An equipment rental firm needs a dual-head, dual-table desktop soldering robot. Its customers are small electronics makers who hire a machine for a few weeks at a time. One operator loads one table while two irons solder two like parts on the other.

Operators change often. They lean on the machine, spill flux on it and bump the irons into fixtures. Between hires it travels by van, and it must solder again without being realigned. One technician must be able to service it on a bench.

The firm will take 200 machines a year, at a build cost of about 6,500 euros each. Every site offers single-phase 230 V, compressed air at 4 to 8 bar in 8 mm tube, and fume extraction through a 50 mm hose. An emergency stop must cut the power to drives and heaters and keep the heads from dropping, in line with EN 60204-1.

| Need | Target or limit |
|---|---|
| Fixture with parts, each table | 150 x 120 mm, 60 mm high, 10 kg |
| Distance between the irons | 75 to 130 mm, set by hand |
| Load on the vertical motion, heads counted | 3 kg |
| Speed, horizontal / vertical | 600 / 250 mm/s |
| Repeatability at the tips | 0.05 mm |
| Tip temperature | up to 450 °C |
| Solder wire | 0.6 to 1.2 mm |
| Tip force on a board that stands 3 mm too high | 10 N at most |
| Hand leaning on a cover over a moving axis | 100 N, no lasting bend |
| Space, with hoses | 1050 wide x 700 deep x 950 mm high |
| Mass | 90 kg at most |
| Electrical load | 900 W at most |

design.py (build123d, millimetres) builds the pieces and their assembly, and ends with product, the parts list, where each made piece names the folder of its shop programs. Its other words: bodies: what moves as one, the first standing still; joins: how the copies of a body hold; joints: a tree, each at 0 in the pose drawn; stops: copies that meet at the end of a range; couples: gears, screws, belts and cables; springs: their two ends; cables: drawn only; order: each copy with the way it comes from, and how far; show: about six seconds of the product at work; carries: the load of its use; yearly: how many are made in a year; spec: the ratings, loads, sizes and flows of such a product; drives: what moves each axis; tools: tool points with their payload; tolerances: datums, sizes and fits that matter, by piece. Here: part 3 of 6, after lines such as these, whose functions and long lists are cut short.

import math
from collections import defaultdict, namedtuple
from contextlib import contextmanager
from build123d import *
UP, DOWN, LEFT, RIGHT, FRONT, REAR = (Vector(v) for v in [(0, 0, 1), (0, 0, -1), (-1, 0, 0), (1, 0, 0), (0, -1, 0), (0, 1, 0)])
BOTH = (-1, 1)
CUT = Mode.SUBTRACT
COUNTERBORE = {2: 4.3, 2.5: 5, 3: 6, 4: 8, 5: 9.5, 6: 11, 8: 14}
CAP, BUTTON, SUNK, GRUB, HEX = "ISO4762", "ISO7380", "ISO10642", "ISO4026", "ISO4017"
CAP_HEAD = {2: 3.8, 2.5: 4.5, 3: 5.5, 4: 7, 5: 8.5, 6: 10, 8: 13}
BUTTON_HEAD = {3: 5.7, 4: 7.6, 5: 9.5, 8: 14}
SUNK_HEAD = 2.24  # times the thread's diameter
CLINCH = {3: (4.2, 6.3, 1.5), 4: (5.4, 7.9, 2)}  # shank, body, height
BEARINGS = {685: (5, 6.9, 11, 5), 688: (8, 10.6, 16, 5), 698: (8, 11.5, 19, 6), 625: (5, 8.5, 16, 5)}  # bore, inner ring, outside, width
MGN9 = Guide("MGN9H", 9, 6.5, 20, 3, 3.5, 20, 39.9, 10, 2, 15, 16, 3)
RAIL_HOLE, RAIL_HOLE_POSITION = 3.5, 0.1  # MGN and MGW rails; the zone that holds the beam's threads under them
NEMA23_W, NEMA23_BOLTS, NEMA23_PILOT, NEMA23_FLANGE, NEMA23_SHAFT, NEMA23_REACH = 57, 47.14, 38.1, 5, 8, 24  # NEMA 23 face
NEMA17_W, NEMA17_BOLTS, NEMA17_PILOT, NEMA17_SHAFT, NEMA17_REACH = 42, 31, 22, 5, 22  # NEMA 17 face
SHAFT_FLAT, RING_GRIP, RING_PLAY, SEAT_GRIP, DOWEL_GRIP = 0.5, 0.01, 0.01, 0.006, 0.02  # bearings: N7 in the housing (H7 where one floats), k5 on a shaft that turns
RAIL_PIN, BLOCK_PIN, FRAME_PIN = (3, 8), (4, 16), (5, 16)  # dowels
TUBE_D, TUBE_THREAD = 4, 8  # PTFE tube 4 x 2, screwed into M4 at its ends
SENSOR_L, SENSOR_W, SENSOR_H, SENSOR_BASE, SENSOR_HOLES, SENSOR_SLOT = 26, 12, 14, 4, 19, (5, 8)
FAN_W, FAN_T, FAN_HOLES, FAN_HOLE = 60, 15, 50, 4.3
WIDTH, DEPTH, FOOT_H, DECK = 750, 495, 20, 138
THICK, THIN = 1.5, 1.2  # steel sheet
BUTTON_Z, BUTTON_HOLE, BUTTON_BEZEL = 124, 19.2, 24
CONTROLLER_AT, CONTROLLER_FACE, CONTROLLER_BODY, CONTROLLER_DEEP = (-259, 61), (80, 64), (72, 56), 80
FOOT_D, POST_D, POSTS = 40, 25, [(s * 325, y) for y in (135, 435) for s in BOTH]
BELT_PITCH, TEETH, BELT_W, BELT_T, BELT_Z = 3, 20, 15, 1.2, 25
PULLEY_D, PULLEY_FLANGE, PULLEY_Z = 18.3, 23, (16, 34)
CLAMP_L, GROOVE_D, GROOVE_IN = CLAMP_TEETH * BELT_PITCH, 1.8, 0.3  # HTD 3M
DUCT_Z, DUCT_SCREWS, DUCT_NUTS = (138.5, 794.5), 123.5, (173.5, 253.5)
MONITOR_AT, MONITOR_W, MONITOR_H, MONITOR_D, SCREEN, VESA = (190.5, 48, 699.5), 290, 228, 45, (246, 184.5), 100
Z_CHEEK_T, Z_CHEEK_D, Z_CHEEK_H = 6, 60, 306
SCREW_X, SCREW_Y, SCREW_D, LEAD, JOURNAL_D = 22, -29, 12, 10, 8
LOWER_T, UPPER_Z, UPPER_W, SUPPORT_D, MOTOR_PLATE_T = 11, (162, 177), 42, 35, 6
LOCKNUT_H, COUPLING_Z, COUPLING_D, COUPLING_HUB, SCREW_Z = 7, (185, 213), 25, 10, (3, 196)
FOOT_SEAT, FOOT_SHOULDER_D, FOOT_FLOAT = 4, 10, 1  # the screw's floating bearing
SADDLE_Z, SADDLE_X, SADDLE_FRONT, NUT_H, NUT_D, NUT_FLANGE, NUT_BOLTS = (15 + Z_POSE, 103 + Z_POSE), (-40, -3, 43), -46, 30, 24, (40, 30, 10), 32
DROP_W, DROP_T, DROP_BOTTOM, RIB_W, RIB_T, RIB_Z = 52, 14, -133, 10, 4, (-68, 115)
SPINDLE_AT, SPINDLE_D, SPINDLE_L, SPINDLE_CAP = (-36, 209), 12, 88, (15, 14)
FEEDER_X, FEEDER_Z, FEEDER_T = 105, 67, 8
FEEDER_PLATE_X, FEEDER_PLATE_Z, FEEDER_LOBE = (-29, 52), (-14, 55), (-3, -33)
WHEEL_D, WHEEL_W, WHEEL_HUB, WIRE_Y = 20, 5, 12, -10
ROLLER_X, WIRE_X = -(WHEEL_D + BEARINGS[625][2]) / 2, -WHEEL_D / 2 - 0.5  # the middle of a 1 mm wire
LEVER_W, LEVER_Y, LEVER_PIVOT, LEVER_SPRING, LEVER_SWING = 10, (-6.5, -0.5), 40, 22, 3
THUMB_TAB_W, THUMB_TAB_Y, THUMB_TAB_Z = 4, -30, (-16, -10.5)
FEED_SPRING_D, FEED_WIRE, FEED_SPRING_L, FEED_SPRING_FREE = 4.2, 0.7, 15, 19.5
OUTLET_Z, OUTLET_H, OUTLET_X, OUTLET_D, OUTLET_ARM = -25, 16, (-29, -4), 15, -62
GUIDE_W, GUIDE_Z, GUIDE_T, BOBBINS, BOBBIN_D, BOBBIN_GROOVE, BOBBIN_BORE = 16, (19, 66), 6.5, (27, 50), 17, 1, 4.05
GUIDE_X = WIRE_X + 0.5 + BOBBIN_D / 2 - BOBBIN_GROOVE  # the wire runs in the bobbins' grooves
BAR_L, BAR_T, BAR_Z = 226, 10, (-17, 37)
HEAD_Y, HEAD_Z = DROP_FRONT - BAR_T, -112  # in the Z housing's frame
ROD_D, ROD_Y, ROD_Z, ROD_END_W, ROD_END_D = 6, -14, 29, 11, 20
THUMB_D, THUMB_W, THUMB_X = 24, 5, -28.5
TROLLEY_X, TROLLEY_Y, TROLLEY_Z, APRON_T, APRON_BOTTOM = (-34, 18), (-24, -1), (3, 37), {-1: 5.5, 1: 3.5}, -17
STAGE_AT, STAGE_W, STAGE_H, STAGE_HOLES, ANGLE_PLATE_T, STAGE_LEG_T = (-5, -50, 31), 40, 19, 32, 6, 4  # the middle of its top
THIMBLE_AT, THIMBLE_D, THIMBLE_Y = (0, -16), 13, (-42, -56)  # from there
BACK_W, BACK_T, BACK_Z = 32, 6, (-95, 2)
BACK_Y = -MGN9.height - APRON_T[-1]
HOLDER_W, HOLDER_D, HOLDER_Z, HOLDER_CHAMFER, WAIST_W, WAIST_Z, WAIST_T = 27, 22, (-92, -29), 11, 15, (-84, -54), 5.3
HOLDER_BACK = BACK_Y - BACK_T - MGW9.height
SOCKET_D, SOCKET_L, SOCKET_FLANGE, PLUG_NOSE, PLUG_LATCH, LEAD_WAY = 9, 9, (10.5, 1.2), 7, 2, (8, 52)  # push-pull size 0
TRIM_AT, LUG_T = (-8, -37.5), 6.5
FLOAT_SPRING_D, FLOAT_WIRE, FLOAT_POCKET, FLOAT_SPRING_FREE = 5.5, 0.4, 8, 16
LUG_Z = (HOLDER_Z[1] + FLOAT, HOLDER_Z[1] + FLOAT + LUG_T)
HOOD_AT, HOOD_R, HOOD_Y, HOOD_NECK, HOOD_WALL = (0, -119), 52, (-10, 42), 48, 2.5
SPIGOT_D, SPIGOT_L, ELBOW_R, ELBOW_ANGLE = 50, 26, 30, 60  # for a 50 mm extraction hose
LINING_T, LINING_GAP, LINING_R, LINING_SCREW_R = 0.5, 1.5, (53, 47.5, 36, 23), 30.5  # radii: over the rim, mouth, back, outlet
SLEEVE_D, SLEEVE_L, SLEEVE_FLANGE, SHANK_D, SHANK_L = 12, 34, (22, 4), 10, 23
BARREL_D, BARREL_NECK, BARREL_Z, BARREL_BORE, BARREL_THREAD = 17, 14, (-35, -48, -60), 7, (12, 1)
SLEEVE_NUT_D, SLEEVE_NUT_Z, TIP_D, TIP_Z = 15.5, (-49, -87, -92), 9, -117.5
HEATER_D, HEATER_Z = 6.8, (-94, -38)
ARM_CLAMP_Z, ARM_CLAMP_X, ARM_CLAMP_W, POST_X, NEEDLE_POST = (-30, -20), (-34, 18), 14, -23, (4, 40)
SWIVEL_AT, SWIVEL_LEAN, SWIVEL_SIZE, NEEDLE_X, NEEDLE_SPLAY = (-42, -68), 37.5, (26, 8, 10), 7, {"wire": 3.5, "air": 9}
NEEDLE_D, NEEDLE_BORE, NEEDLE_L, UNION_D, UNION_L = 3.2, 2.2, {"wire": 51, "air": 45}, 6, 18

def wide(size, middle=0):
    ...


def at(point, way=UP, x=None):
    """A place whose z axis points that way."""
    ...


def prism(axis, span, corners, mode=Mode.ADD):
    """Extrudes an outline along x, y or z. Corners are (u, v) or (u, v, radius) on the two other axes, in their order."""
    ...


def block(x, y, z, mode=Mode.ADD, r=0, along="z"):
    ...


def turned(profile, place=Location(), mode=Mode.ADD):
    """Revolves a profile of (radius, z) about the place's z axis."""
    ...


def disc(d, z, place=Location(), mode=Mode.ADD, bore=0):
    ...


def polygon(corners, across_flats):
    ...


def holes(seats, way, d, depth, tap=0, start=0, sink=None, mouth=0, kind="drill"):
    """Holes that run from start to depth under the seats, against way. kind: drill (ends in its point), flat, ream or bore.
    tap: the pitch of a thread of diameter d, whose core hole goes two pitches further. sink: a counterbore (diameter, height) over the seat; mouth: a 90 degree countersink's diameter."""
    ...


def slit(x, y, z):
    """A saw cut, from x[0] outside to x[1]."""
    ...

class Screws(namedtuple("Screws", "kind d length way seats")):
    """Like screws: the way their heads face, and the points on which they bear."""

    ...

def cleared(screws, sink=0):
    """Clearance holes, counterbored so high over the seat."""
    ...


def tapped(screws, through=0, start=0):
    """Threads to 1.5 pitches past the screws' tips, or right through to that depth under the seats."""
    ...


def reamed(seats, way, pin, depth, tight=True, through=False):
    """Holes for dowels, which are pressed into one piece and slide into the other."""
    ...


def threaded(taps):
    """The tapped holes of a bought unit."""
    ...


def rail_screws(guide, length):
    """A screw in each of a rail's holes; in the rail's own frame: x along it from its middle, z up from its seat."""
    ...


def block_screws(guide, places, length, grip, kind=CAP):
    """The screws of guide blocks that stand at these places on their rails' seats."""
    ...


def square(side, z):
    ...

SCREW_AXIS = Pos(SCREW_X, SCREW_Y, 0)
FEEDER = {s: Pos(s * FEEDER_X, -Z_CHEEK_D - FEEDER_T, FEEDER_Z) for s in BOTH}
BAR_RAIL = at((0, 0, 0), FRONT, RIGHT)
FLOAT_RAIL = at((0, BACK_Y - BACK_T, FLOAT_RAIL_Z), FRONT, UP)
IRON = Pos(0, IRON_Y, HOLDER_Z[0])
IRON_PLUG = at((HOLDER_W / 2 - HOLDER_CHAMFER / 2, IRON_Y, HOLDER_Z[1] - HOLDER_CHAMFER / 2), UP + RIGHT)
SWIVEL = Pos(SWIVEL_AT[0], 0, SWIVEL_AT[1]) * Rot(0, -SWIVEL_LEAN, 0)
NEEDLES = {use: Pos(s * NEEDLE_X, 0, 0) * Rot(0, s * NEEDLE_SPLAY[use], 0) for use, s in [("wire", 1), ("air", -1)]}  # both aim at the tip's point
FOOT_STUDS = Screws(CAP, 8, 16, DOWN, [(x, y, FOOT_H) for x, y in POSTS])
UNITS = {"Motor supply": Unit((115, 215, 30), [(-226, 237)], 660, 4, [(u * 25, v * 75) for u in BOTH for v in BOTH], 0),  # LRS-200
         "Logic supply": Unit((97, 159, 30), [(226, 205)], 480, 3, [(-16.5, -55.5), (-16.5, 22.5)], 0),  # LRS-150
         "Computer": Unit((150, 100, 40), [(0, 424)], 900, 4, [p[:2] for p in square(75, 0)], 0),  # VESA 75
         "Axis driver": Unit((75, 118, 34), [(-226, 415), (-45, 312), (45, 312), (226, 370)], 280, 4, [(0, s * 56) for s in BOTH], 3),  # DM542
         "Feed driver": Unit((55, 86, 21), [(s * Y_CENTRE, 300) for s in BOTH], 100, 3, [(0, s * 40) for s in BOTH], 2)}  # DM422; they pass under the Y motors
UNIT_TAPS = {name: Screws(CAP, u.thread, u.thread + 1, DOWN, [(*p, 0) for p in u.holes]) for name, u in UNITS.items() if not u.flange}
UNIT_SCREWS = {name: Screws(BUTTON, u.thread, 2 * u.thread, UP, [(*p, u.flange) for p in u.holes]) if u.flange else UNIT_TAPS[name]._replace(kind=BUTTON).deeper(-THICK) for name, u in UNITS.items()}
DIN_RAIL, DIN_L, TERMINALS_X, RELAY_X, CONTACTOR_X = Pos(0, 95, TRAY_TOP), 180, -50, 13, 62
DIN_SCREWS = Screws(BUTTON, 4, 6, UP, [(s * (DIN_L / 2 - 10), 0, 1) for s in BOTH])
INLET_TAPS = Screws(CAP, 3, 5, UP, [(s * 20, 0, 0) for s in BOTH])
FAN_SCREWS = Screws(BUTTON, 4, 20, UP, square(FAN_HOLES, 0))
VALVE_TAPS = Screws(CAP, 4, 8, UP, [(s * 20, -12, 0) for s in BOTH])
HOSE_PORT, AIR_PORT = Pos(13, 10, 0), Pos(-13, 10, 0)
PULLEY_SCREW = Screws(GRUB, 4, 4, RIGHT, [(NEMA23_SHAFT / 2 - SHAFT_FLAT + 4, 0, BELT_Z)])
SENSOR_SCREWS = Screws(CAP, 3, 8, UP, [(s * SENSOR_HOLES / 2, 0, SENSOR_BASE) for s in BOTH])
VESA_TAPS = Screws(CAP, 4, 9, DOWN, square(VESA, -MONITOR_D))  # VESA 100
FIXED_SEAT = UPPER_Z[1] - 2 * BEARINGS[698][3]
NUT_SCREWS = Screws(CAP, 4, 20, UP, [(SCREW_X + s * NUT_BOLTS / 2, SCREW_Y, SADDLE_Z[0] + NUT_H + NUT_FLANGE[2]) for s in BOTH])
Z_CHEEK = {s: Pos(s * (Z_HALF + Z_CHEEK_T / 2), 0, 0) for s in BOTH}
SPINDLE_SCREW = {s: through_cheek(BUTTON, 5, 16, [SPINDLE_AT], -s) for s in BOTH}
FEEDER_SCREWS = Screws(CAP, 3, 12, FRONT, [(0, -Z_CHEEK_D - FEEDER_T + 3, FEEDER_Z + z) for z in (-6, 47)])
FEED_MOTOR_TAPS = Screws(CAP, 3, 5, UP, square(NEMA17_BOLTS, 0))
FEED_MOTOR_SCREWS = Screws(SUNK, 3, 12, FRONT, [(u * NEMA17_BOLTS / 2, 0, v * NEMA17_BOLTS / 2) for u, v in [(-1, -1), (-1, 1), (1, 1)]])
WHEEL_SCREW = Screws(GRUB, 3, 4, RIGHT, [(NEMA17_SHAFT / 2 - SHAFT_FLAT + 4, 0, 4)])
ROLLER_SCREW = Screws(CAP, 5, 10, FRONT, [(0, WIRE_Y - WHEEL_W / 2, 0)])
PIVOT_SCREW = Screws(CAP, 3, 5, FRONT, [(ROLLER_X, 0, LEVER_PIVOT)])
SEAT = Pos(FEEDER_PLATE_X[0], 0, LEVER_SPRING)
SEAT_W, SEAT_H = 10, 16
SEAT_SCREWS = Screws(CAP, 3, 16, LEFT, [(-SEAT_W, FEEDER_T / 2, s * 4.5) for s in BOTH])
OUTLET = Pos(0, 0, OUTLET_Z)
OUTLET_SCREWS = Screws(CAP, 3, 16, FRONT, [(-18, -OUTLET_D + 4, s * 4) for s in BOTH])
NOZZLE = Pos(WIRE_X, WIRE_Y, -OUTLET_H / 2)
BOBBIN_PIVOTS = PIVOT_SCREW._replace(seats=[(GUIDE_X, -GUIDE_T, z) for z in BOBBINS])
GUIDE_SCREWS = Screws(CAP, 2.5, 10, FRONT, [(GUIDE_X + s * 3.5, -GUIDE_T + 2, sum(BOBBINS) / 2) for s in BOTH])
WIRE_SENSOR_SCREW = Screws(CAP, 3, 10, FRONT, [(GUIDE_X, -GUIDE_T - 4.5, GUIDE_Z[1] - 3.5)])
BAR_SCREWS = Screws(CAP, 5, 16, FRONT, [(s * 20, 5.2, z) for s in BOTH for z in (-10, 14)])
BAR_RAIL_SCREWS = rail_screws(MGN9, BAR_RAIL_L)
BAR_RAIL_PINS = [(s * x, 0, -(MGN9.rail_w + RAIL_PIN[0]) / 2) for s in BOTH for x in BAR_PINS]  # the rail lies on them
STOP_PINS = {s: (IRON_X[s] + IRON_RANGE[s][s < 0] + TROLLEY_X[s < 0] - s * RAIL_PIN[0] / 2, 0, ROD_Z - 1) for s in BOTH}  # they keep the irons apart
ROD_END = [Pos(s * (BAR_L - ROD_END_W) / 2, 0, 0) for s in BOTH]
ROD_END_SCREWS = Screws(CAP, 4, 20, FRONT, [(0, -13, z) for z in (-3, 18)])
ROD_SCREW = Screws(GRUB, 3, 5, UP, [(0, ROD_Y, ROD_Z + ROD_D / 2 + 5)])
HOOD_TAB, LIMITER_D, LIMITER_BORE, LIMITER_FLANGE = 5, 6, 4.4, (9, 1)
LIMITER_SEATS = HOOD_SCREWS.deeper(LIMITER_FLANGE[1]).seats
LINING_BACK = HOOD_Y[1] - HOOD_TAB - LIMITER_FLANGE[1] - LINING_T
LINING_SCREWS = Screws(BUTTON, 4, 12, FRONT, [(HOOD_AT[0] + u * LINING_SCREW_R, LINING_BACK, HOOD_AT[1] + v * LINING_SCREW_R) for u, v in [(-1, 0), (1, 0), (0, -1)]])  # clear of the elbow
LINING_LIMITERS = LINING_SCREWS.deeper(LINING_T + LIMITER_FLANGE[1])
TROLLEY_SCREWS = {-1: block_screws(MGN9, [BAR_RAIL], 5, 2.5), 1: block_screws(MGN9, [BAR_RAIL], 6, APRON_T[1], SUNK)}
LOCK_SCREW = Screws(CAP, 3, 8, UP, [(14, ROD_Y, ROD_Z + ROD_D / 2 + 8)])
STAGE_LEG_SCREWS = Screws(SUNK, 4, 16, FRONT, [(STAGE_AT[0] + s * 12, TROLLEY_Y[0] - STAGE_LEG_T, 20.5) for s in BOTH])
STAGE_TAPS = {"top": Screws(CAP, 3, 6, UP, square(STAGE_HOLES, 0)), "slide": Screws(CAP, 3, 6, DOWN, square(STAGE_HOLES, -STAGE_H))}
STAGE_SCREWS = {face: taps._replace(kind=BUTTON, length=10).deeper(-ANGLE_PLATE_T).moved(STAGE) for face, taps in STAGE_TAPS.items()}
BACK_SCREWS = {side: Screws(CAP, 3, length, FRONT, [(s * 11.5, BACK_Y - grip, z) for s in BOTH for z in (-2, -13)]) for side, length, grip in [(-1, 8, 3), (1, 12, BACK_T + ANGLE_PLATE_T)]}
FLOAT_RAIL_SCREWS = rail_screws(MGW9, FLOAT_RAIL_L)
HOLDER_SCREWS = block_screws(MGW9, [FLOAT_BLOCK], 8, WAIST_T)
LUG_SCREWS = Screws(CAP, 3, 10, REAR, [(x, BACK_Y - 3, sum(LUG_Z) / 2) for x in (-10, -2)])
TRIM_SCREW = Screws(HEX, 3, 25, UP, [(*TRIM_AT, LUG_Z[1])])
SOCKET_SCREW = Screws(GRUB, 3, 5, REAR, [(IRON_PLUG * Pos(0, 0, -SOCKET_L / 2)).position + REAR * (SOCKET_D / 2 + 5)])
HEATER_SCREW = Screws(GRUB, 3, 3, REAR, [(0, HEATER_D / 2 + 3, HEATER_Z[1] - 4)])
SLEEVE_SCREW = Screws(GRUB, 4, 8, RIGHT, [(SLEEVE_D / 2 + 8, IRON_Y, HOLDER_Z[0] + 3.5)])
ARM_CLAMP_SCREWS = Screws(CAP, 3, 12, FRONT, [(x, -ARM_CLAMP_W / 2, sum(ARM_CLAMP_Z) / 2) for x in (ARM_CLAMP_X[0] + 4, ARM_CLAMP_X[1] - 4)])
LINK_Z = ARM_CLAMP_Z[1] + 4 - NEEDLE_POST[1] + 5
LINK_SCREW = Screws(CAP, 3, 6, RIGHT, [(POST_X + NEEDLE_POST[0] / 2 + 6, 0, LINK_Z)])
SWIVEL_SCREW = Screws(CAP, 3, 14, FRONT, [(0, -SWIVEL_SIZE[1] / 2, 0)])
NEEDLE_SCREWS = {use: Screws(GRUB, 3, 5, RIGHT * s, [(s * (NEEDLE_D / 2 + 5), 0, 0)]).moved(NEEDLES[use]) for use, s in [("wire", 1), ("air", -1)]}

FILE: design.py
def make_spool_spindle():
    r = SPINDLE_D / 2
    with BuildPart() as spindle:
        turned([(0, 0), (r, 0), (r, SPINDLE_L), (2.2, SPINDLE_L), (2.2, SPINDLE_L + 2.5), (3, SPINDLE_L + 2.5), (3, SPINDLE_L + 8.2), (2.2, SPINDLE_L + 9), (0, SPINDLE_L + 9)])  # M6
        tapped(Screws(CAP, 5, SPINDLE_SCREW[1].length - Z_CHEEK_T, DOWN, [(0, 0, 0)]))
    return spindle.part


def make_spindle_cap():
    r, length = SPINDLE_CAP[0] / 2, SPINDLE_CAP[1]
    with BuildPart() as cap:  # knurled; the spool hangs on the spindle, and stops at this edge
        turned([(0, 0), (r - 0.1, 0), (r, 0.1), (r, length - 0.5), (r - 0.5, length), (0, length)])
        tapped(Screws(CAP, 6, length, UP, [(0, 0, length)]), through=length)
    return cap.part


# ================================================================ wire feeders
def flipped(screws, side):
    """The left feeder's screws as they stand in the feeder of that side."""
    mirrored = lambda v: Vector(-side * Vector(v).X, Vector(v).Y, Vector(v).Z)
    return screws._replace(way=mirrored(screws.way), seats=[mirrored(s) for s in screws.seats])


def make_feeder_plate(side):
    (x0, x1), (z0, z1), (lobe_x, lobe_z) = FEEDER_PLATE_X, FEEDER_PLATE_Z, FEEDER_LOBE
    with BuildPart() as plate:
        prism("y", (0, FEEDER_T), [(-side * x, z, r) for x, z, r in [(x0, lobe_z, 0), (lobe_x, lobe_z, 0), (lobe_x, z0, 3.5), (x1, z0, 0), (x1, z1, 0), (x0, z1, 2)]])
        holes([(0, FEEDER_T, 0)], REAR, NEMA17_PILOT + 0.1, 2.3, kind="bore")
        holes([(0, 0, 0)], FRONT, NEMA17_SHAFT + 2, FEEDER_T + 1, kind="flat")
        cleared(flipped(FEED_MOTOR_SCREWS, side))
        cleared(FEEDER_SCREWS.moved(FEEDER[side].inverse() * Z_CHEEK[side]), sink=FEEDER_T)
        for screws, grip in [(PIVOT_SCREW, 0), (OUTLET_SCREWS.moved(OUTLET), OUTLET_D - 4), (GUIDE_SCREWS, GUIDE_T - 2)]:
            tapped(flipped(screws, side), through=grip + FEEDER_T + 1)
        tapped(flipped(SEAT_SCREWS.moved(SEAT), side))
    return plate.part


def make_left_feeder_plate():
    return make_feeder_plate(-1)


def make_right_feeder_plate():
    return make_feeder_plate(1)


def make_feed_wheel():
    """z runs forward from the plate's face. The rim is knurled and hardened."""
    bore, hub, r, z = NEMA17_SHAFT / 2 + 0.025, WHEEL_HUB / 2, WHEEL_D / 2, wide(WHEEL_W, -WIRE_Y)
    with BuildPart() as wheel:
        turned([(bore + 0.3, 0.5), (hub, 0.5), (hub, z[0] - 0.5), (hub + 0.5, z[0]), (r, z[0]), (r, z[1] - 0.4), (r - 0.4, z[1]), (bore, z[1]), (bore, 0.8)])
        tapped(WHEEL_SCREW, through=WHEEL_SCREW.length + 1)
    return wheel.part


def make_feed_lever():
    with BuildPart() as lever:
        block(wide(LEVER_W), LEVER_Y, (THUMB_TAB_Z[0], LEVER_PIVOT + 6), r=2, along="y")
        block(wide(THUMB_TAB_W), (THUMB_TAB_Y, LEVER_Y[0]), THUMB_TAB_Z)  # a thumb opens the nip by it
        disc(8, (-LEVER_Y[0], -WIRE_Y - WHEEL_W / 2), at((0, 0, 0), FRONT))
        tapped(ROLLER_SCREW, through=13)
        holes([(0, LEVER_Y[0], LEVER_PIVOT)], FRONT, 4.05, 7, mouth=4.6, kind="ream")
        for s in BOTH:
            holes([(s * LEVER_W / 2, sum(LEVER_Y) / 2, LEVER_SPRING)], RIGHT * s, FEED_SPRING_D + 0.2, 2, kind="flat")
    return lever.part


def make_spring_seat():
    """Holds the lever's spring, and stops the lever when it is opened."""
    face = ROLLER_X - LEVER_W / 2 - FEEDER_PLATE_X[0]
    stop = face - (LEVER_PIVOT - LEVER_SPRING + SEAT_H / 2) * math.tan(math.radians(LEVER_SWING))
    with BuildPart() as seat:
        block((-SEAT_W, 0), (0, FEEDER_T), wide(SEAT_H))
        block((-SEAT_W, stop), (LEVER_Y[0] - 1, 0), wide(SEAT_H))
        cleared(SEAT_SCREWS)
        holes([(stop, sum(LEVER_Y) / 2, 0)], RIGHT, FEED_SPRING_D + 0.2, stop - (face + 2 - FEED_SPRING_L), kind="flat")
    return seat.part


OUTLET_HOLES, OUTLET_ARM_T = {"heater": -42, "air": -54}, 3


def make_outlet_block():
    """Carries the nozzle; its arm guides the heater lead and the air tube."""
    z, arm = OUTLET_H / 2, OUTLET_ARM_T / 2
    with BuildPart() as outlet:
        prism("y", (-OUTLET_D, 0), [(OUTLET_X[1], -z), (OUTLET_X[1], z), (OUTLET_X[0], z), (OUTLET_X[0], arm, 3.5), (OUTLET_ARM, arm), (OUTLET_ARM, -arm), (OUTLET_X[0], -arm, 3.5), (OUTLET_X[0], -z)])
        cleared(OUTLET_SCREWS, sink=5)
        tapped(Screws(CAP, 5, OUTLET_H, DOWN, [NOZZLE.position]), through=OUTLET_H + 1)
        holes([(x, -OUTLET_D / 2, arm) for x in OUTLET_HOLES.values()], UP, 8, 2 * arm + 1, kind="flat")  # grommets
    return outlet.part


NOZZLE_Z, NOZZLE_BORE, NOZZLE_MOUTH = (-27, 26), 2.2, 3.2


def make_feed_nozzle():
    body, nose = NOZZLE_Z
    with BuildPart() as nozzle:
        turned([(0, body), (2.85, body), (3.25, body + 0.4), (3.25, 0), (1.9, 0), (1.9, 2), (2.5, 2), (2.5, 10), (2, 10.5), (2, nose), (0, nose)])  # M5
        tapped(Screws(CAP, TUBE_D, TUBE_THREAD, DOWN, [(0, 0, body)]))
        for way, z, mouth in [(DOWN, body, 0), (UP, nose, NOZZLE_MOUTH)]:
            holes([(0, 0, z)], way, NOZZLE_BORE, abs(z), mouth=mouth)
    return nozzle.part


def make_guide_bar():
    with BuildPart() as bar:
        block(wide(GUIDE_W), (-GUIDE_T, 0), GUIDE_Z, r=1.5, along="y")
        middle = Pos(-GUIDE_X, 0, 0)
        tapped(BOBBIN_PIVOTS.moved(middle), through=GUIDE_T + 1)
        cleared(GUIDE_SCREWS.moved(middle), sink=3)
        tapped(WIRE_SENSOR_SCREW.moved(middle), through=12)
    return bar.part


def make_wire_bobbin():
    """Runs on a shoulder screw; the wire lies in its groove."""
    r, bore, width, (z0, z1) = BOBBIN_D / 2, BOBBIN_BORE / 2, 6.4, wide(2, -WIRE_Y - GUIDE_T)
    with BuildPart() as bobbin:
        turned([(bore, 0), (r, 0), (r, z0), (r - BOBBIN_GROOVE, z0), (r - BOBBIN_GROOVE, z1), (r, z1), (r, width - 0.5), (r - 0.5, width), (bore, width)])
    return bobbin.part


# ================================================================ head
def make_crossbar():
    with BuildPart() as bar:
        block(wide(BAR_L), (0, BAR_T), BAR_Z)
        cleared(BAR_SCREWS, sink=BAR_T)
        tapped(BAR_RAIL_SCREWS.moved(BAR_RAIL))
        reamed([*BAR_RAIL_PINS, *STOP_PINS.values()], FRONT, RAIL_PIN, BAR_T, through=True)
        for end in ROD_END:
            tapped(ROD_END_SCREWS.moved(end), through=ROD_END_SCREWS.length + 4)
    return bar.part


def make_rod_end():
    with BuildPart() as end:
        block(wide(ROD_END_W), (-ROD_END_D, 0), BAR_Z)
        cleared(ROD_END_SCREWS, sink=ROD_END_D)
        holes([(ROD_END_W / 2, ROD_Y, ROD_Z)], RIGHT, ROD_D + 0.1, ROD_END_W + 1, kind="flat")
        tapped(ROD_SCREW, through=ROD_SCREW.length + 2)
    return end.part


def make_trolley(side):
    """Rides the crossbar's rail. The thumb nut lies in its slot and moves it along the rod. The right one carries the trim stage."""
    slot, face = wide(THUMB_W + 0.2, THUMB_X), -MGN9.height
    shoulder = STAGE_AT[2] - STAGE_H + 1 if side > 0 else MGN9.block_w / 2 + 1
    with BuildPart() as trolley:
        block(TROLLEY_X, TROLLEY_Y, (shoulder, TROLLEY_Z[1]))
        prism("y", (face - APRON_T[side], face), [(TROLLEY_X[0], shoulder), (TROLLEY_X[0], TROLLEY_Z[0]), (slot[1], TROLLEY_Z[0] - 8, 4), (slot[1], APRON_BOTTOM + 8), (1 - BACK_W / 2, APRON_BOTTOM), (TROLLEY_X[1], APRON_BOTTOM), (TROLLEY_X[1], shoulder)])
        if side < 0:
            block(TROLLEY_X, (TROLLEY_Y[0], face), (TROLLEY_Z[0], shoulder))
        block(slot, TROLLEY_Y, (ROD_Z - THUMB_D / 2 - 0.5, TROLLEY_Z[1]), CUT)
        holes([(TROLLEY_X[1], ROD_Y, ROD_Z)], RIGHT, ROD_D + 0.3, TROLLEY_X[1] - TROLLEY_X[0] + 1, kind="flat")
        tapped(LOCK_SCREW, through=LOCK_SCREW.length + 2)
        if side > 0:
            cleared(TROLLEY_SCREWS[side])
            tapped(STAGE_LEG_SCREWS)
        else:
            cleared(TROLLEY_SCREWS[side], sink=14)
            tapped(BACK_SCREWS[side], through=10)
    return trolley.part


def make_left_trolley():
    return make_trolley(-1)


def make_right_trolley():
    return make_trolley(1)


def make_thumb_nut():
    r, z = THUMB_D / 2, THUMB_W / 2
    with BuildPart() as nut:  # knurled
        turned([(0, -z), (r - 0.5, -z), (r, 0.5 - z), (r, z - 0.5), (r - 0.5, z), (0, z)])
        tapped(Screws(CAP, ROD_D, THUMB_W, UP, [(0, 0, z)]), through=THUMB_W)
    return nut.part


def make_stage_bracket():
    """The trim stage hangs under it."""
    (x, y, under), rear, foot = STAGE_AT, TROLLEY_Y[0], STAGE_AT[2] - STAGE_H + 1
    front, top = y - STAGE_W / 2, under + ANGLE_PLATE_T
    with BuildPart() as bracket:
        prism("x", wide(STAGE_W, x), [(front, top), (front, under), (rear - STAGE_LEG_T, under), (rear - STAGE_LEG_T, foot), (rear, foot), (rear, top)])
        cleared(STAGE_LEG_SCREWS)
        cleared(STAGE_SCREWS["top"])
    return bracket.part


def make_stage_angle():
    """Hangs the right iron under the trim stage."""
    x, y, top = *STAGE_AT[:2], STAGE_AT[2] - STAGE_H
    front, rear, under = y - STAGE_W / 2, BACK_Y - BACK_T, top - ANGLE_PLATE_T
    with BuildPart() as angle:
        prism("x", (x - STAGE_W / 2, BACK_W / 2), [(front, top), (front, under), (rear - ANGLE_PLATE_T, under), (rear - ANGLE_PLATE_T, APRON_BOTTOM), (rear, APRON_BOTTOM), (rear, top)])
        cleared(BACK_SCREWS[1])
        cleared(STAGE_SCREWS["slide"])
    return angle.part


def make_iron_back(side=-1):
    with BuildPart() as back:
        block(wide(BACK_W), (BACK_Y - BACK_T, BACK_Y), BACK_Z, r=1.5, along="y")
        if side > 0:
            tapped(BACK_SCREWS[side], through=ANGLE_PLATE_T + BACK_T + 1)
        else:
            cleared(BACK_SCREWS[side], sink=BACK_T)
        cleared(LUG_SCREWS, sink=BACK_T)
        tapped(FLOAT_RAIL_SCREWS.moved(FLOAT_RAIL), through=10)
    return back.part


def make_right_iron_back():
    return make_iron_back(1)


def make_float_lug():
    with BuildPart() as lug:
        prism("z", LUG_Z, [(-13.5, BACK_Y - BACK_T), (-13.5, TRIM_AT[1] - 4.5, 2), (-3, TRIM_AT[1] - 4.5, 2), (1.5, HOLDER_BACK), (1.5, BACK_Y - BACK_T)])
        tapped(LUG_SCREWS)
        cleared(TRIM_SCREW)
    return lug.part


def make_iron_holder():
    x, (z0, z1), front = HOLDER_W / 2, HOLDER_Z, HOLDER_BACK - HOLDER_D
    with BuildPart() as holder:
        prism("y", (front, HOLDER_BACK), [(-x, z0), (x, z0), (x, z1 - HOLDER_CHAMFER), (x - HOLDER_CHAMFER, z1), (-x, z1)])
        for s in BOTH:
            block((s * WAIST_W / 2, s * HOLDER_W), (front, HOLDER_BACK - WAIST_T), WAIST_Z, CUT, r=3.5, along="y")
        cleared(HOLDER_SCREWS)
        holes([IRON.position], DOWN, SLEEVE_D + 0.05, SLEEVE_L + 1, mouth=SLEEVE_D + 0.8, kind="flat")
        holes([IRON.position], DOWN, *LEAD_WAY)  # the heater's leads: this hole and the socket's run past each other's axes
        holes([IRON_PLUG.position], UP + RIGHT, SOCKET_D + 0.05, SOCKET_L + 4)
        tapped(SOCKET_SCREW, through=SOCKET_SCREW.length + 2, start=-2)
        holes([(*TRIM_AT, z1)], UP, FLOAT_SPRING_D + 0.5, FLOAT_POCKET, kind="flat")
        tapped(TRIM_SCREW)
        tapped(SLEEVE_SCREW, through=SLEEVE_SCREW.length + 2)
    return holder.part


def make_iron_sleeve():
    """Keeps the iron's heat from the holder."""
    r, bore, (flange, t) = SLEEVE_D / 2, SHANK_D / 2, SLEEVE_FLANGE
    with BuildPart() as sleeve:
        turned([(bore + 0.3, -t), (flange / 2, -t), (flange / 2, 0), (r, 0), (r, SLEEVE_L - 0.3), (r - 0.3, SLEEVE_L), (bore, SLEEVE_L), (bore, 0.3 - t)])
    return sleeve.part


def make_iron_barrel():
    shank, r, neck, thread, bore = SHANK_D / 2 + 0.025, BARREL_D / 2, BARREL_NECK / 2, BARREL_THREAD[0] / 2, BARREL_BORE / 2
    top, (z1, z2, z3) = -SLEEVE_FLANGE[1], BARREL_Z
    with BuildPart() as barrel:  # its shank is knurled where the sleeve sits
        turned([(bore, z3), (thread - 0.7, z3), (thread, z3 + 0.7), (thread, z2 - 2.5), (thread - 0.8, z2 - 2.5), (thread - 0.8, z2), (neck, z2), (neck, z1 - 1.5), (r, z1), (r, top), (shank, top),
                (shank, SHANK_L - 0.4), (shank - 0.4, SHANK_L), (bore, SHANK_L)])
        tapped(HEATER_SCREW, through=HEATER_SCREW.length + 1, start=-1)
    return barrel.part


def make_sleeve_nut():
    r, (z0, z1, z2), (thread, pitch) = SLEEVE_NUT_D / 2, SLEEVE_NUT_Z, BARREL_THREAD
    with BuildPart() as nut:  # knurled
        turned([(0, z2), (6, z2), (r, z1 - 1), (r, z0 - 0.5), (r - 0.5, z0), (0, z0)])
        holes([(0, 0, z0)], UP, thread - pitch, z0 - z1, kind="flat")
        holes([(0, 0, z0)], UP, thread, 13, pitch, kind="flat")
        holes([(0, 0, z0)], UP, TIP_D + 0.2, z0 - z2 + 1, kind="flat")
    return nut.part


def make_arm_clamp():
    """A slit at each end: one screw grips the barrel, the other the post."""
    z, cut = ARM_CLAMP_Z, wide(1)
    with BuildPart() as clamp:
        block(ARM_CLAMP_X, wide(ARM_CLAMP_W), z, r=1.5)
        disc(BARREL_D + 6, z)
        fillet([e for e in clamp.edges().filter_by(Axis.Z) if abs(e.center().X) < BARREL_D * 0.6 and abs(abs(e.center().Y) - ARM_CLAMP_W / 2) < 0.1], 3.5)
        slit((ARM_CLAMP_X[1], BARREL_D / 2 - 1), cut, z)
        slit((ARM_CLAMP_X[0], POST_X + 8), cut, z)
        holes([(0, 0, z[1])], UP, BARREL_D + 0.05, z[1] - z[0] + 1, mouth=BARREL_D + 0.7, kind="bore")
        holes([(POST_X, 0, z[1])], UP, NEEDLE_POST[0] + 0.02, z[1] - z[0] + 1, mouth=4.6, kind="ream")
        cleared(ARM_CLAMP_SCREWS._replace(length=ARM_CLAMP_W / 2 - 1))
        tapped(ARM_CLAMP_SCREWS, through=ARM_CLAMP_W + 1, start=ARM_CLAMP_W / 2)
    return clamp.part


def make_needle_link():
    x, z, y = *SWIVEL_AT, SWIVEL_SIZE[1] / 2
    with BuildPart() as link:
        prism("y", (y, y + 6), [(POST_X + 7, LINK_Z + 5), (POST_X - 5, LINK_Z + 5), (x - 6, z + 2, 3), (x - 2, z - 6.5, 3), (POST_X - 5, LINK_Z - 5, 6.5), (POST_X + 7, LINK_Z - 5)])
        block((POST_X - 5, POST_X + 7), (-y, y), wide(10, LINK_Z))
        holes([(POST_X, 0, LINK_Z + 5)], UP, NEEDLE_POST[0] + 0.1, 11, kind="flat")
        tapped(LINK_SCREW, through=LINK_SCREW.length + 1.5)
        tapped(SWIVEL_SCREW.moved(SWIVEL), through=SWIVEL_SCREW.length + 1)
    return link.part


def make_needle_swivel():
    length, width, height = SWIVEL_SIZE
    with BuildPart() as swivel:
        block(wide(length), wide(width), wide(height), r=1.5, along="y")
        cleared(SWIVEL_SCREW)
        for use, place in NEEDLES.items():
            holes([(place * Pos(0, 0, height / 2 + 1)).position], Plane(place).z_dir, NEEDLE_D + 0.1, height + 2, kind="flat")
            tapped(NEEDLE_SCREWS[use], through=NEEDLE_SCREWS[use].length + 1, start=-0.5)
    return swivel.part


def make_needle(use):
    with BuildPart() as needle:
        disc(NEEDLE_D, (-NEEDLE_L[use], 0), bore=NEEDLE_BORE)
    return needle.part


def make_wire_needle():
    return make_needle("wire")


def make_air_needle():
    return make_needle("air")


def make_needle_union():
    """Joins a needle to its 4 mm tube."""
    r = UNION_D / 2
    with BuildPart() as union:
        turned([(0, -6), (r - 0.7, -6), (r, -4), (r, UNION_L - 6.4), (r - 0.4, UNION_L - 6), (0, UNION_L - 6)])
        tapped(Screws(CAP, TUBE_D, TUBE_THREAD - 1, UP, [(0, 0, UNION_L - 6)]))
        holes([(0, 0, UNION_L - 6)], UP, NEEDLE_BORE, UNION_L, kind="flat")
        holes([(0, 0, -6)], DOWN, NEEDLE_D + 0.05, 6, kind="flat")
    return union.part


def make_fume_intake():
    """A bell close behind the tips, on a neck. The shop's fume extractor draws 60 l/s through the hose on its spigot."""
    depth, w, top, back = HOOD_Y[1] - HOOD_Y[0], HOOD_WALL, DROP_BOTTOM - HEAD_Z, SADDLE_FRONT - HEAD_Y
    bell = at((HOOD_AT[0], HOOD_Y[0], HOOD_AT[1]), REAR, RIGHT)
    flank = lambda inset: [(HOOD_R - inset, 0), (HOOD_R - 4 - inset, depth * 0.5), (HOOD_R - 14 - inset, depth - inset)]

    def dome(inset, mode):
        a, b, c = (Vector(r, 0, z) for r, z in flank(inset))
        rim = Wire([Edge.make_three_point_arc(a, b, c), *Wire.make_polygon([c, (0, 0, c.Z), (0, 0, 0), a], close=False).edges()])
        revolve(bell * Face(rim), Axis.Z.located(bell), mode=mode)

    neck, r = Pos(-5, sum(HOOD_Y) / 2, 0), SPIGOT_D / 2
    knee = Pos(HOOD_AT[0], HOOD_Y[1], HOOD_AT[1] + ELBOW_R)
    on_elbow = lambda angle: knee * Rot(angle, 0, 0) * at((0, 0, -ELBOW_R), REAR)
    with BuildPart() as hood:
        dome(0, Mode.ADD)
        disc(HOOD_NECK, (HOOD_AT[1], top - 6), neck)
        block((-30, 32), (HOOD_Y[0], HOOD_Y[1]), (top - 6, top), r=4)
        block(wide(34), (back, back + HOOD_TAB), (top, 10))
        dome(w, CUT)  # the inside
        disc(HOOD_NECK - 2 * w, (HOOD_AT[1], top - 6), neck, CUT)
        disc(2 * (HOOD_R - 14), (depth - 2 * w, depth - w), bell)  # a thicker back, for the lining's screws
        disc(SPIGOT_D - 2 * w, (depth - 2 * w, depth), bell, CUT)
        with BuildSketch(on_elbow(0)) as pipe:
            Circle(r)
            Circle(r - w, mode=CUT)
        revolve(pipe.sketch, Axis.X.located(knee), ELBOW_ANGLE)
        turned([(r - w, 0), (r, 0), (r, SPIGOT_L - 9), (r + 0.6, SPIGOT_L - 8), (r - 0.8, SPIGOT_L), (r - w, SPIGOT_L)], on_elbow(ELBOW_ANGLE))
        holes(LIMITER_SEATS, REAR, LIMITER_D, HOOD_TAB, mouth=LIMITER_D + 0.6, kind="flat")
        holes(LINING_LIMITERS.seats, FRONT, LIMITER_D, HOOD_TAB, mouth=LIMITER_D + 0.6, kind="flat")
    return hood.part


def make_bell_lining():
    """Spun from thin sheet. It keeps the irons' heat from the bell's rim and inside."""
    (rim, mouth, back, outlet), t, front, rear = LINING_R, LINING_T, -LINING_GAP, LINING_BACK - HOOD_Y[0]
    with BuildPart() as lining:
        turned([(rim, front), (mouth, front), (back, rear + t), (outlet, rear + t), (outlet, rear), (back - t, rear), (mouth - t, front - t), (rim, front - t)],
               at((HOOD_AT[0], HOOD_Y[0], HOOD_AT[1]), REAR, RIGHT))
        cleared(LINING_SCREWS)
    return lining.part


# ================================================================ bought parts
def hexagon(across_flats, z, mode=Mode.ADD):
    prism("z", z, polygon(6, across_flats), mode)


def make_screw(kind, d, length):
    r, tip = d / 2, 0.12 * d
    shank = [(0, -length), (r - tip, -length), (r, tip - length)]
    if kind == HEX:
        with BuildPart() as screw:
            turned(shank + [(r, 0), (0, 0)])
            hexagon(CAP_HEAD[d], (0, 2))
        return screw.part
    if kind == CAP:
        top, key, head = d, 0.8 * d, [(r, 0), (CAP_HEAD[d] / 2, 0), (CAP_HEAD[d] / 2, 0.9 * d), (CAP_HEAD[d] * 0.45, d)]
    elif kind == BUTTON:
        top, key, head = 0.55 * d, 0.62 * d, [(r, 0), (BUTTON_HEAD[d] / 2, 0), (BUTTON_HEAD[d] / 2, 0.08 * d), (BUTTON_HEAD[d] * 0.38, 0.37 * d), (0.4 * d, 0.55 * d)]
    elif kind == SUNK:
        top, key, head = 0, 0.62 * d, [(r, r - SUNK_HEAD * r), (SUNK_HEAD * r, 0)]
    else:
        top, key, head = 0, 0.5 * d, [(r, 0)]
    with BuildPart() as screw:
        turned(shank + head + [(0, top)])
        hexagon(key, (top - 0.4 * d, top), CUT)
    return screw.part


def make_ring(bore, d, z):
    with BuildPart() as ring:
        disc(d, z, bore=bore)
    return ring.part


def make_clinch_nut(d):
    shank, body, height = CLINCH[d]
    with BuildPart() as nut:
        turned([(d / 2, -0.9), (shank / 2, -0.9), (shank / 2, 0), (body / 2, 0), (body / 2, height), (d / 2, height)])
    return nut.part


def make_compression_limiter():
    """Takes a screw's preload past the plastic; its shank is knurled."""
    r, bore, (flange, t) = LIMITER_D / 2, LIMITER_BORE / 2, LIMITER_FLANGE
    with BuildPart() as limiter:
        turned([(bore, -HOOD_TAB), (r - 0.3, -HOOD_TAB), (r, 0.3 - HOOD_TAB), (r, 0), (flange / 2, 0), (flange / 2, t), (bore, t)])
    return limiter.part


def make_panel_nut(d, across_flats, height):
    with BuildPart() as nut:
        hexagon(across_flats, (0, height))
        disc(d, (0, height), mode=CUT)
    return nut.part


def make_dowel(d, length):
    r, c = d / 2, d / 10
    with BuildPart() as dowel:
        turned([(0, 0), (r - c, 0), (r, c), (r, length - c), (r - c, length), (0, length)])
    return dowel.part


def make_bearing_ring(number, outer):
    bore, ring, d, width = BEARINGS[number]
    return make_ring(ring + 0.1, d, (0, width)) if outer else make_ring(bore, ring, (0, width))


def make_e_clip():
    with BuildPart() as clip:
        disc(9, (0, 0.7), bore=4)
        block((0, 5), wide(3.4), (0, 0.7), CUT)
    return clip.part


def make_buffer(d, height):
    with BuildPart() as buffer:
        turned([(0, 0), (d / 2, 0), (d * 0.42, -height), (0, -height)])
    return buffer.part


def make_foot():
    with BuildPart() as foot:
        turned([(0, -FOOT_H), (FOOT_D / 2 - 3, -FOOT_H), (FOOT_D / 2, -4), (FOOT_D / 2, 0), (4, 0), (4, FOOT_STUDS.length), (0, FOOT_STUDS.length)])
    return foot.part


def rail_section(guide, play):
    x, h, g = guide.rail_w / 2 + play, guide.rail_h, guide.rail_h / 10
    half = [(x, 0), (x, h - 4 * g), (x - g, h - 3 * g), (x - g, h - 2.5 * g), (x, h - 1.5 * g), (x, h + play)]
    return half + [(-u, v) for u, v in half[::-1]]


def make_rail(guide, length):
    with BuildPart() as rail:
        prism("x", wide(length), rail_section(guide, 0))
        holes(rail_screws(guide, length).seats, UP, RAIL_HOLE, guide.rail_h, sink=(COUNTERBORE[guide.screw], guide.sunk), kind="flat")
    return rail.part


def block_taps(guide):
    return block_screws(guide, [Location()], guide.deep, 0)


def make_guide_block(guide):
    with BuildPart() as runner:
        block(wide(guide.block_l), wide(guide.block_w), (guide.gap, guide.height))
        prism("x", wide(guide.block_l), rail_section(guide, 0.02), CUT)
        threaded(block_taps(guide))
    return runner.part


def make_axis_stator(length=76, brake=0):
    a, b = NEMA23_W / 2, NEMA23_BOLTS / 2 - 4.5
    with BuildPart() as stator:
        block(wide(NEMA23_W), wide(NEMA23_W), (-NEMA23_FLANGE, 0), r=4)
        disc(NEMA23_PILOT, (0, 1.6))
        prism("z", (-length, -NEMA23_FLANGE), [p for k in range(4) for p in [((1j ** k * complex(*c)).real, (1j ** k * complex(*c)).imag) for c in [(a, -b), (a, b), (b, b)]]])
        block((-a - 7, -a), wide(16), (4 - length, 14 - length))  # keyed socket
        if brake:
            disc(NEMA23_W - 1, (-length - brake, -length))
        disc(NEMA23_SHAFT + 0.06, (-20, 1.6), mode=CUT)
        holes(square(NEMA23_BOLTS, 0), UP, 5, NEMA23_FLANGE, kind="flat")
    return stator.part


def make_motor_shaft(d, reach):
    with BuildPart() as shaft:
        turned([(0, -20), (d / 2, -20), (d / 2, reach - 0.4), (d / 2 - 0.4, reach), (0, reach)])
        block((d / 2 - SHAFT_FLAT, d), wide(d), (5, reach), CUT)
    return shaft.part


def make_feed_stator():
    a, c = NEMA17_W / 2, 4
    with BuildPart() as stator:
        prism("z", (-40, 0), [(a - c, -a), (a, c - a), (a, a - c), (a - c, a), (c - a, a), (-a, a - c), (-a, c - a), (c - a, -a)])
        disc(NEMA17_PILOT, (0, 2))
        block((-a - 5, -a), wide(16), (-39, -32))  # keyed socket
        disc(NEMA17_SHAFT + 0.06, (-20, 2), mode=CUT)
        threaded(FEED_MOTOR_TAPS)
    return stator.part


PULLEY_TAP = PULLEY_SCREW._replace(length=3.5)


def toothed_wheel(half_bore):
    """A flanged wheel for the belt; half_bore: its inside (radius, z) from the middle to the lower face."""
    length, r, flange = PULLEY_Z[1] - PULLEY_Z[0], PULLEY_D / 2, PULLEY_FLANGE / 2
    half = [*half_bore, (flange, 0), (flange, 1), (r, 1)]
    turned([(x, PULLEY_Z[0] + z) for x, z in half + [(x, length - z) for x, z in half[::-1]]])
    with BuildSketch(Plane.XY.offset(PULLEY_Z[0] + 1)) as grooves:  # HTD 3M
        with PolarLocations(r - GROOVE_IN, TEETH, 180 / TEETH):
            Circle(GROOVE_D / 2)
    extrude(grooves.sketch, amount=length - 2, mode=CUT)


def make_pulley():
    with BuildPart() as pulley:
        toothed_wheel([(NEMA23_SHAFT / 2 + 0.01, 0)])
        threaded(PULLEY_TAP.deeper(-2)._replace(length=7))
    return pulley.part


def make_idler():
    r, width = (BEARINGS[685][2] - RING_GRIP) / 2, BEARINGS[685][3]
    with BuildPart() as idler:
        toothed_wheel([(r - 0.7, width), (r, width), (r, 0.3), (r + 0.3, 0)])
    return idler.part


def make_belt(centres):
    with BuildPart() as belt:  # its back only, without teeth
        with BuildSketch(Plane.XY.offset(BELT_Z - BELT_W / 2)), Locations((centres / 2, 0)):
            SlotCenterToCenter(centres, PULLEY_D + 2 * BELT_T)
            SlotCenterToCenter(centres, PULLEY_D, mode=CUT)
        extrude(amount=BELT_W)
    return belt.part


def make_home_switch():
    with BuildPart() as switch:
        block(wide(SENSOR_L), wide(SENSOR_W), (0, SENSOR_BASE))
        block(wide(7), wide(SENSOR_W), (SENSOR_BASE, SENSOR_H))
        block(wide(7), wide(SENSOR_SLOT[0]), (SENSOR_H - SENSOR_SLOT[1], SENSOR_H), CUT)
        cleared(SENSOR_SCREWS)
    return switch.part


def make_ball_screw():
    r, j, seat, (z0, z1) = SCREW_D / 2, JOURNAL_D / 2, (JOURNAL_D + SEAT_GRIP) / 2, SCREW_Z
    shoulder, foot = FOOT_SHOULDER_D / 2, FOOT_SEAT + BEARINGS[688][3]
    with BuildPart() as screw:
        turned([(0, z0), (j - 0.5, z0), (seat, z0 + 0.5), (seat, foot), (shoulder, foot), (shoulder, LOWER_T + 0.5), (r, LOWER_T + 0.5), (r, FIXED_SEAT - 2), (r - 0.5, FIXED_SEAT - 2), (r - 0.5, FIXED_SEAT),
                (seat, FIXED_SEAT), (seat, UPPER_Z[1]), (j, UPPER_Z[1]), (j, z1 - 0.5), (j - 0.5, z1), (0, z1)])
    return screw.part


def make_ball_nut():
    top = SADDLE_Z[0] + NUT_H
    with BuildPart() as nut:
        turned([(0, SADDLE_Z[0]), (NUT_D / 2 - 1, SADDLE_Z[0]), (NUT_D / 2, SADDLE_Z[0] + 1), (NUT_D / 2, top), (0, top)])
        disc(NUT_FLANGE[0], (top, top + NUT_FLANGE[2]))
        block(wide(NUT_FLANGE[0]), wide(NUT_FLANGE[1]), (SADDLE_Z[0], top + NUT_FLANGE[2]), Mode.INTERSECT)
        disc(SCREW_D + 0.04, (SADDLE_Z[0], top + NUT_FLANGE[2]), mode=CUT)
        cleared(NUT_SCREWS.moved(SCREW_AXIS.inverse()))
    return nut.part


def make_locknut():
    with BuildPart() as nut:
        block(wide(14), wide(14), (2, LOCKNUT_H), r=2)
        disc(11, (0, 2))
        disc(JOURNAL_D, (0, LOCKNUT_H), mode=CUT)
    return nut.part


def make_coupling():
    """Two clamp hubs. The waist between them is slit crosswise and clears both shafts, so that it takes up their offset."""
    (z0, z1), r, bore, web, cut = COUPLING_Z, COUPLING_D / 2, JOURNAL_D / 2, 3, 0.6
    low, high = z0 + COUPLING_HUB, z1 - COUPLING_HUB
    with BuildPart() as coupling:
        turned([(bore, z0), (r, z0), (r, low), (r - 2, low), (r - 2, high), (r, high), (r, z1), (bore, z1), (bore, high), (bore + 0.5, high), (bore + 0.5, low), (bore, low)])
        for z in (z0, high + 1):  # clamping slits
            block((0, r), wide(1), (z, z + COUPLING_HUB - 1), CUT)
        for k in range(4):  # flexing slits
            with BuildSketch(Plane.XY.offset(low + 1 + 2 * k)) as slits:
                Circle(r)
                Rectangle(COUPLING_D, web, rotation=90 * k, mode=CUT)
            extrude(slits.sketch, amount=cut / 2, both=True, mode=CUT)
    return coupling.part

def make_pivot_screw():
    with BuildPart() as screw:
        turned([(0, -PIVOT_SCREW.length), (1.5, -PIVOT_SCREW.length), (1.5, 0), (2, 0), (2, 6.6), (3.5, 6.6), (3.5, 9.6), (0, 9.6)])
        hexagon(2, (8, 9.6), CUT)
    return screw.part


def make_wire_sensor():
    seat = WIRE_SENSOR_SCREW.seats[0]
    with BuildPart() as sensor:
        block((-15, GUIDE_X + GUIDE_W / 2), (-14, -GUIDE_T), wide(7), r=1)
        cleared(WIRE_SENSOR_SCREW.moved(Pos(0, 0, -seat[2])), sink=4)
        disc(3, wide(7), Pos(WIRE_X, WIRE_Y, 0), CUT)
    return sensor.part


HEATER_COLLAR = BARREL_Z[2] - 2


def make_heater():
    with BuildPart() as heater:
        turned([(0, HEATER_Z[0]), (2.5, HEATER_Z[0]), (2.5, HEATER_COLLAR), (5, HEATER_COLLAR), (5, BARREL_Z[2]), (HEATER_D / 2, BARREL_Z[2]), (HEATER_D / 2, HEATER_Z[1]), (0, HEATER_Z[1])])
    return heater.part


def make_tip():
    with BuildPart() as tip:
        turned([(0, TIP_Z), (0.5, TIP_Z), (TIP_D / 2, HEATER_Z[0] - 4), (TIP_D / 2, SLEEVE_NUT_Z[1]), (5.3, SLEEVE_NUT_Z[1]), (5.3, HEATER_COLLAR), (2.53, HEATER_COLLAR), (2.53, HEATER_Z[0] - 1), (0, HEATER_Z[0] - 1)])
    return tip.part


def make_iron_socket():
    r, bore, (flange, t) = SOCKET_D / 2, PLUG_NOSE / 2, SOCKET_FLANGE
    with BuildPart() as socket:
        turned([(0, -SOCKET_L), (r - 0.4, -SOCKET_L), (r, 0.4 - SOCKET_L), (r, 0), (flange / 2, 0), (flange / 2, t), (bore, t), (bore, -PLUG_LATCH),
                (bore + 0.5, -PLUG_LATCH), (bore + 0.5, -PLUG_LATCH - 2), (bore, -PLUG_LATCH - 2), (bore, 2 - SOCKET_L), (0, 2 - SOCKET_L)])
    return socket.part


def make_iron_plug():
    r, t = PLUG_NOSE / 2 - 0.02, SOCKET_FLANGE[1]
    with BuildPart() as plug:
        turned([(0, 2.5 - SOCKET_L), (r, 2.5 - SOCKET_L), (r, -PLUG_LATCH - 1.8), (r + 0.4, -PLUG_LATCH), (r, -PLUG_LATCH), (r, t),
                (4.75, t), (4.75, 13), (4.2, 13), (4.2, 22), (4.8, 22), (4.8, 26), (3.5, 30), (2.6, 30), (2.6, 10), (0, 10)])
    return plug.part


def make_trim_stage():
    """The fixed half, with the lock screw on its side; its guides are left out."""
    lock = at((-STAGE_W / 2, 0, -13), LEFT)
    with BuildPart() as stage:
        block(wide(STAGE_W), wide(STAGE_W), (-STAGE_H / 2, 0))
        block((-STAGE_W / 2 - 1.5, -STAGE_W / 2), wide(20), (2 - STAGE_H, -2))
        turned([(0, 1.5), (2.5, 1.5), (2.5, 4), (4.5, 4), (4.5, 11), (0, 11)], lock)
        threaded(STAGE_TAPS["top"])
    return stage.part


def make_trim_slide():
    with BuildPart() as slide:
        block(wide(STAGE_W - 0.1), wide(STAGE_W), (-STAGE_H, -STAGE_H / 2 - 0.05))
        disc(4, (0, 8), at((THIMBLE_AT[0], -STAGE_W / 2, THIMBLE_AT[1]), FRONT))  # the micrometer's spindle
        threaded(STAGE_TAPS["slide"])
    return slide.part


def make_trim_micrometer():
    (x, z), face, r = THIMBLE_AT, -STAGE_W / 2, THIMBLE_D / 2
    grip, end = (-y for y in THIMBLE_Y)
    axis = at((x, 0, z), FRONT)
    with BuildPart() as micrometer:
        block(wide(19, x), (face - 7, face), (-8, 0))
        block(wide(14, x), (face - 7, face - 3), (z - 7, -8))
        turned([(0, 7 - face), (4.5, 7 - face), (4.5, grip - 6), (r - 0.5, grip - 3), (r - 0.5, grip), (r, grip), (r, end - 1), (r - 1, end), (0, end)], axis)
        disc(4.06, (3 - face, 12 - face), axis, CUT)
        for s in BOTH:  # its two screws' sockets
            disc(3.5, (-2, 0), at((x + s * 6.2, face - 7, -3.5), FRONT), CUT)
    return micrometer.part


def make_button():
    r = BUTTON_BEZEL / 2
    with BuildPart() as button:
        turned([(0, -34), (6, -34), (6, -28), (8.5, -28), (8.5, -14), (9.5, -14), (9.5, 0), (r, 0), (r, 0.8), (r - 2, 2), (8.5, 2), (8.5, 1), (6.5, 1), (6.5, 2), (0, 2)])
    return button.part


def make_stop_button():
    with BuildPart() as stop:
        turned([(0, -42), (10, -42), (10, -14), (11, -14), (11, 0), (14, 0), (14, 5), (9, 7), (9, 11), (13.5, 12), (13.5, 20), (11, 24), (6, 26), (0, 26.5)])
    return stop.part


def panel_clips(width, height, sheet):
    """Barbs on a snap-in case's two ends along y, behind a sheet of that thickness."""
    for s in BOTH:
        prism("x", wide(width), [(s * (height / 2 - 1), -sheet), (s * (height / 2 + 0.6), -sheet), (s * height / 2, -sheet - 5), (s * (height / 2 - 1), -sheet - 5)])


def make_rocker(body, sheet):
    w, h = body
    with BuildPart() as rocker:
        block(wide(w), wide(h), (-11, 0))
        block(wide(w + 2.3), wide(h + 2), (0, 2))
        prism("x", wide(w - 2.7), [(1.2 - h / 2, 2), (h / 2 - 1.2, 2), (h / 2 - 1.2, 5), (0, 3), (1.2 - h / 2, 3)])
        block(wide(4.8), wide(7.8), (-17, -11))
        panel_clips(w / 2, h, sheet)
    return rocker.part


GLASS_INSET = 8


def make_controller(sheet):
    (w, h), (bw, bh) = CONTROLLER_FACE, CONTROLLER_BODY
    with BuildPart() as case:
        block(wide(w), wide(h), (0, 4), r=3)
        block(wide(w - 2 * GLASS_INSET), wide(h - GLASS_INSET - 2), (2, 4), CUT)
        block(wide(bw), wide(bh), (-CONTROLLER_DEEP, 0))
        panel_clips(20, bh, sheet)
    return case.part


def make_pane(size, z):
    with BuildPart() as pane:
        block(wide(size[0]), wide(size[1]), z)
    return pane.part


def make_controller_glass():
    return make_pane((CONTROLLER_FACE[0] - 2 * GLASS_INSET, CONTROLLER_FACE[1] - GLASS_INSET - 2), (2, 3.6))


def make_monitor():
    with BuildPart() as case:
        block(wide(MONITOR_W), wide(MONITOR_H), (-MONITOR_D, 0), r=2)
        block(wide(SCREEN[0]), wide(SCREEN[1]), (-4, 0), CUT)
        threaded(VESA_TAPS)
    return case.part


def unit_length(name):
    """The length of a unit's case, without its flanges."""
    u = UNITS[name]
    return u.size[1] - (4 * u.thread + 2) * bool(u.flange)


def make_unit(name):
    u, length = UNITS[name], unit_length(name)
    w, over_all, h = u.size
    with BuildPart() as unit:  # a plain case
        block(wide(w), wide(length), (0, h), r=2)
        block(wide(w - 10), (-length / 2, 12 - length / 2), (h / 2, h), CUT)  # terminals and sockets
        for k in range(-2, 3):  # ribs
            block(wide(w / 12, k * w / 6), (24 - length / 2, length / 2 - 10), (h - 2, h), CUT)
        if u.flange:
            block(wide(w), wide(over_all), (0, u.flange))
            cleared(UNIT_SCREWS[name])
        else:
            threaded(UNIT_TAPS[name])
    return unit.part


def make_din_rail():
    half = [(13.5, 0), (13.5, 6.5), (17.5, 6.5), (17.5, 7.5), (12.5, 7.5), (12.5, 1)]  # TS 35 x 7.5
    with BuildPart() as rail:
        prism("x", wide(DIN_L), half + [(-u, v) for u, v in half[::-1]])
        cleared(DIN_SCREWS)
    return rail.part


def make_din_unit(width, length, height):
    with BuildPart() as unit:
        prism("x", wide(width), [(-length / 2, 4), (-17.6, 4), (-17, 6.5), (-17.5, 6.5), (-17.5, 7.5), (17.5, 7.5), (17.5, 6.5), (17, 6.5), (17.6, 4), (length / 2, 4),
                                 (length / 2, height - 15), (length / 2 - 12, height - 15), (length / 2 - 12, height), (12 - length / 2, height), (12 - length / 2, height - 15), (-length / 2, height - 15)])
    return unit.part


def make_inlet():
    with BuildPart() as inlet:
        block(wide(48), wide(52), (-6, 0), r=3)
        block(wide(30), wide(48), (-42, -6))
        block(wide(24), (-20, -2), (-16, 0), CUT, r=2)  # IEC 60320 C14
        block(wide(22), (4, 20), (0, 3))
        threaded(INLET_TAPS)
    return inlet.part


def make_fan():
    with BuildPart() as fan:
        block(wide(FAN_W), wide(FAN_W), (-FAN_T, 0), r=4)
        disc(FAN_W - 4, (-FAN_T, 0), mode=CUT, bore=26)
        with BuildSketch(Plane.XY.offset(-FAN_T)), PolarLocations(FAN_W / 3, 7):
            Rectangle(18, 5, rotation=20)
        extrude(amount=FAN_T - 4)
        holes(FAN_SCREWS.seats, UP, FAN_HOLE, FAN_T, kind="flat")
    return fan.part


def make_valve():
    with BuildPart() as valve:
        block(wide(54), wide(40), (-22, 0))
        for k in range(-1, 2):
            block(wide(16, k * 18), wide(22, -8), (-46, -22), r=2)
        for port, tube in [(AIR_PORT, 8), (HOSE_PORT, 6)]:  # push-in fittings; the two for the irons' tubes are left out
            disc(tube + 6, (0, 14), port)
            disc(tube, (2, 14), port, CUT)
        threaded(VALVE_TAPS)
    return valve.part


HOSE_PATH = [(0, 0, 11), (7, 0, 22), (17, 0, 29), (29, 0, 32), (42, 0, 33), (55, 0, 33), (68, 0, 32)]


def make_jointed_hose():
    with BuildPart() as hose:  # without its bore
        turned([(0, -4), (3, -4), (3, -16), (4.3, -16), (4.3, -9), (5, -9), (5, 0), (7.5, 0), (7.5, 3), (5, 3), (5, 11), (0, 11)])  # bulkhead M10 x 1, push-in for 6 mm tube
        for k, p in enumerate(HOSE_PATH):
            with Locations(at(p, Vector(HOSE_PATH[min(k + 1, len(HOSE_PATH) - 1)]) - Vector(HOSE_PATH[max(k - 1, 0)]))):
                Sphere(7.8)
        turned([(0, 0), (5.5, 0), (2.5, 20), (0, 20)], at(HOSE_PATH[-1], (1, 0, -0.3)))
    return hose.part


def make_regulator():
    with BuildPart() as regulator:
        block(wide(36), (0, THIN), wide(96))
        block(wide(36), (THIN, 52), wide(50), r=4, along="y")
        turned([(0, 18), (25, 18), (25, 24), (14, 39), (0, 39)], at((0, 28, 0), RIGHT))
        cleared(Screws(BUTTON, 4, 4, REAR, [(0, THIN, z - sum(DUCT_NUTS) / 2) for z in DUCT_NUTS]))
    return regulator.part


def make_gland():
    with BuildPart() as gland:
        disc(12, (-8, 5.5))
        hexagon(15, (0, 3.5))
        turned([(0, 5.5), (8.3, 5.5), (8.3, 16), (6, 22), (0, 22)])
        disc(6.5, (-8, 22), mode=CUT)
    return gland.part
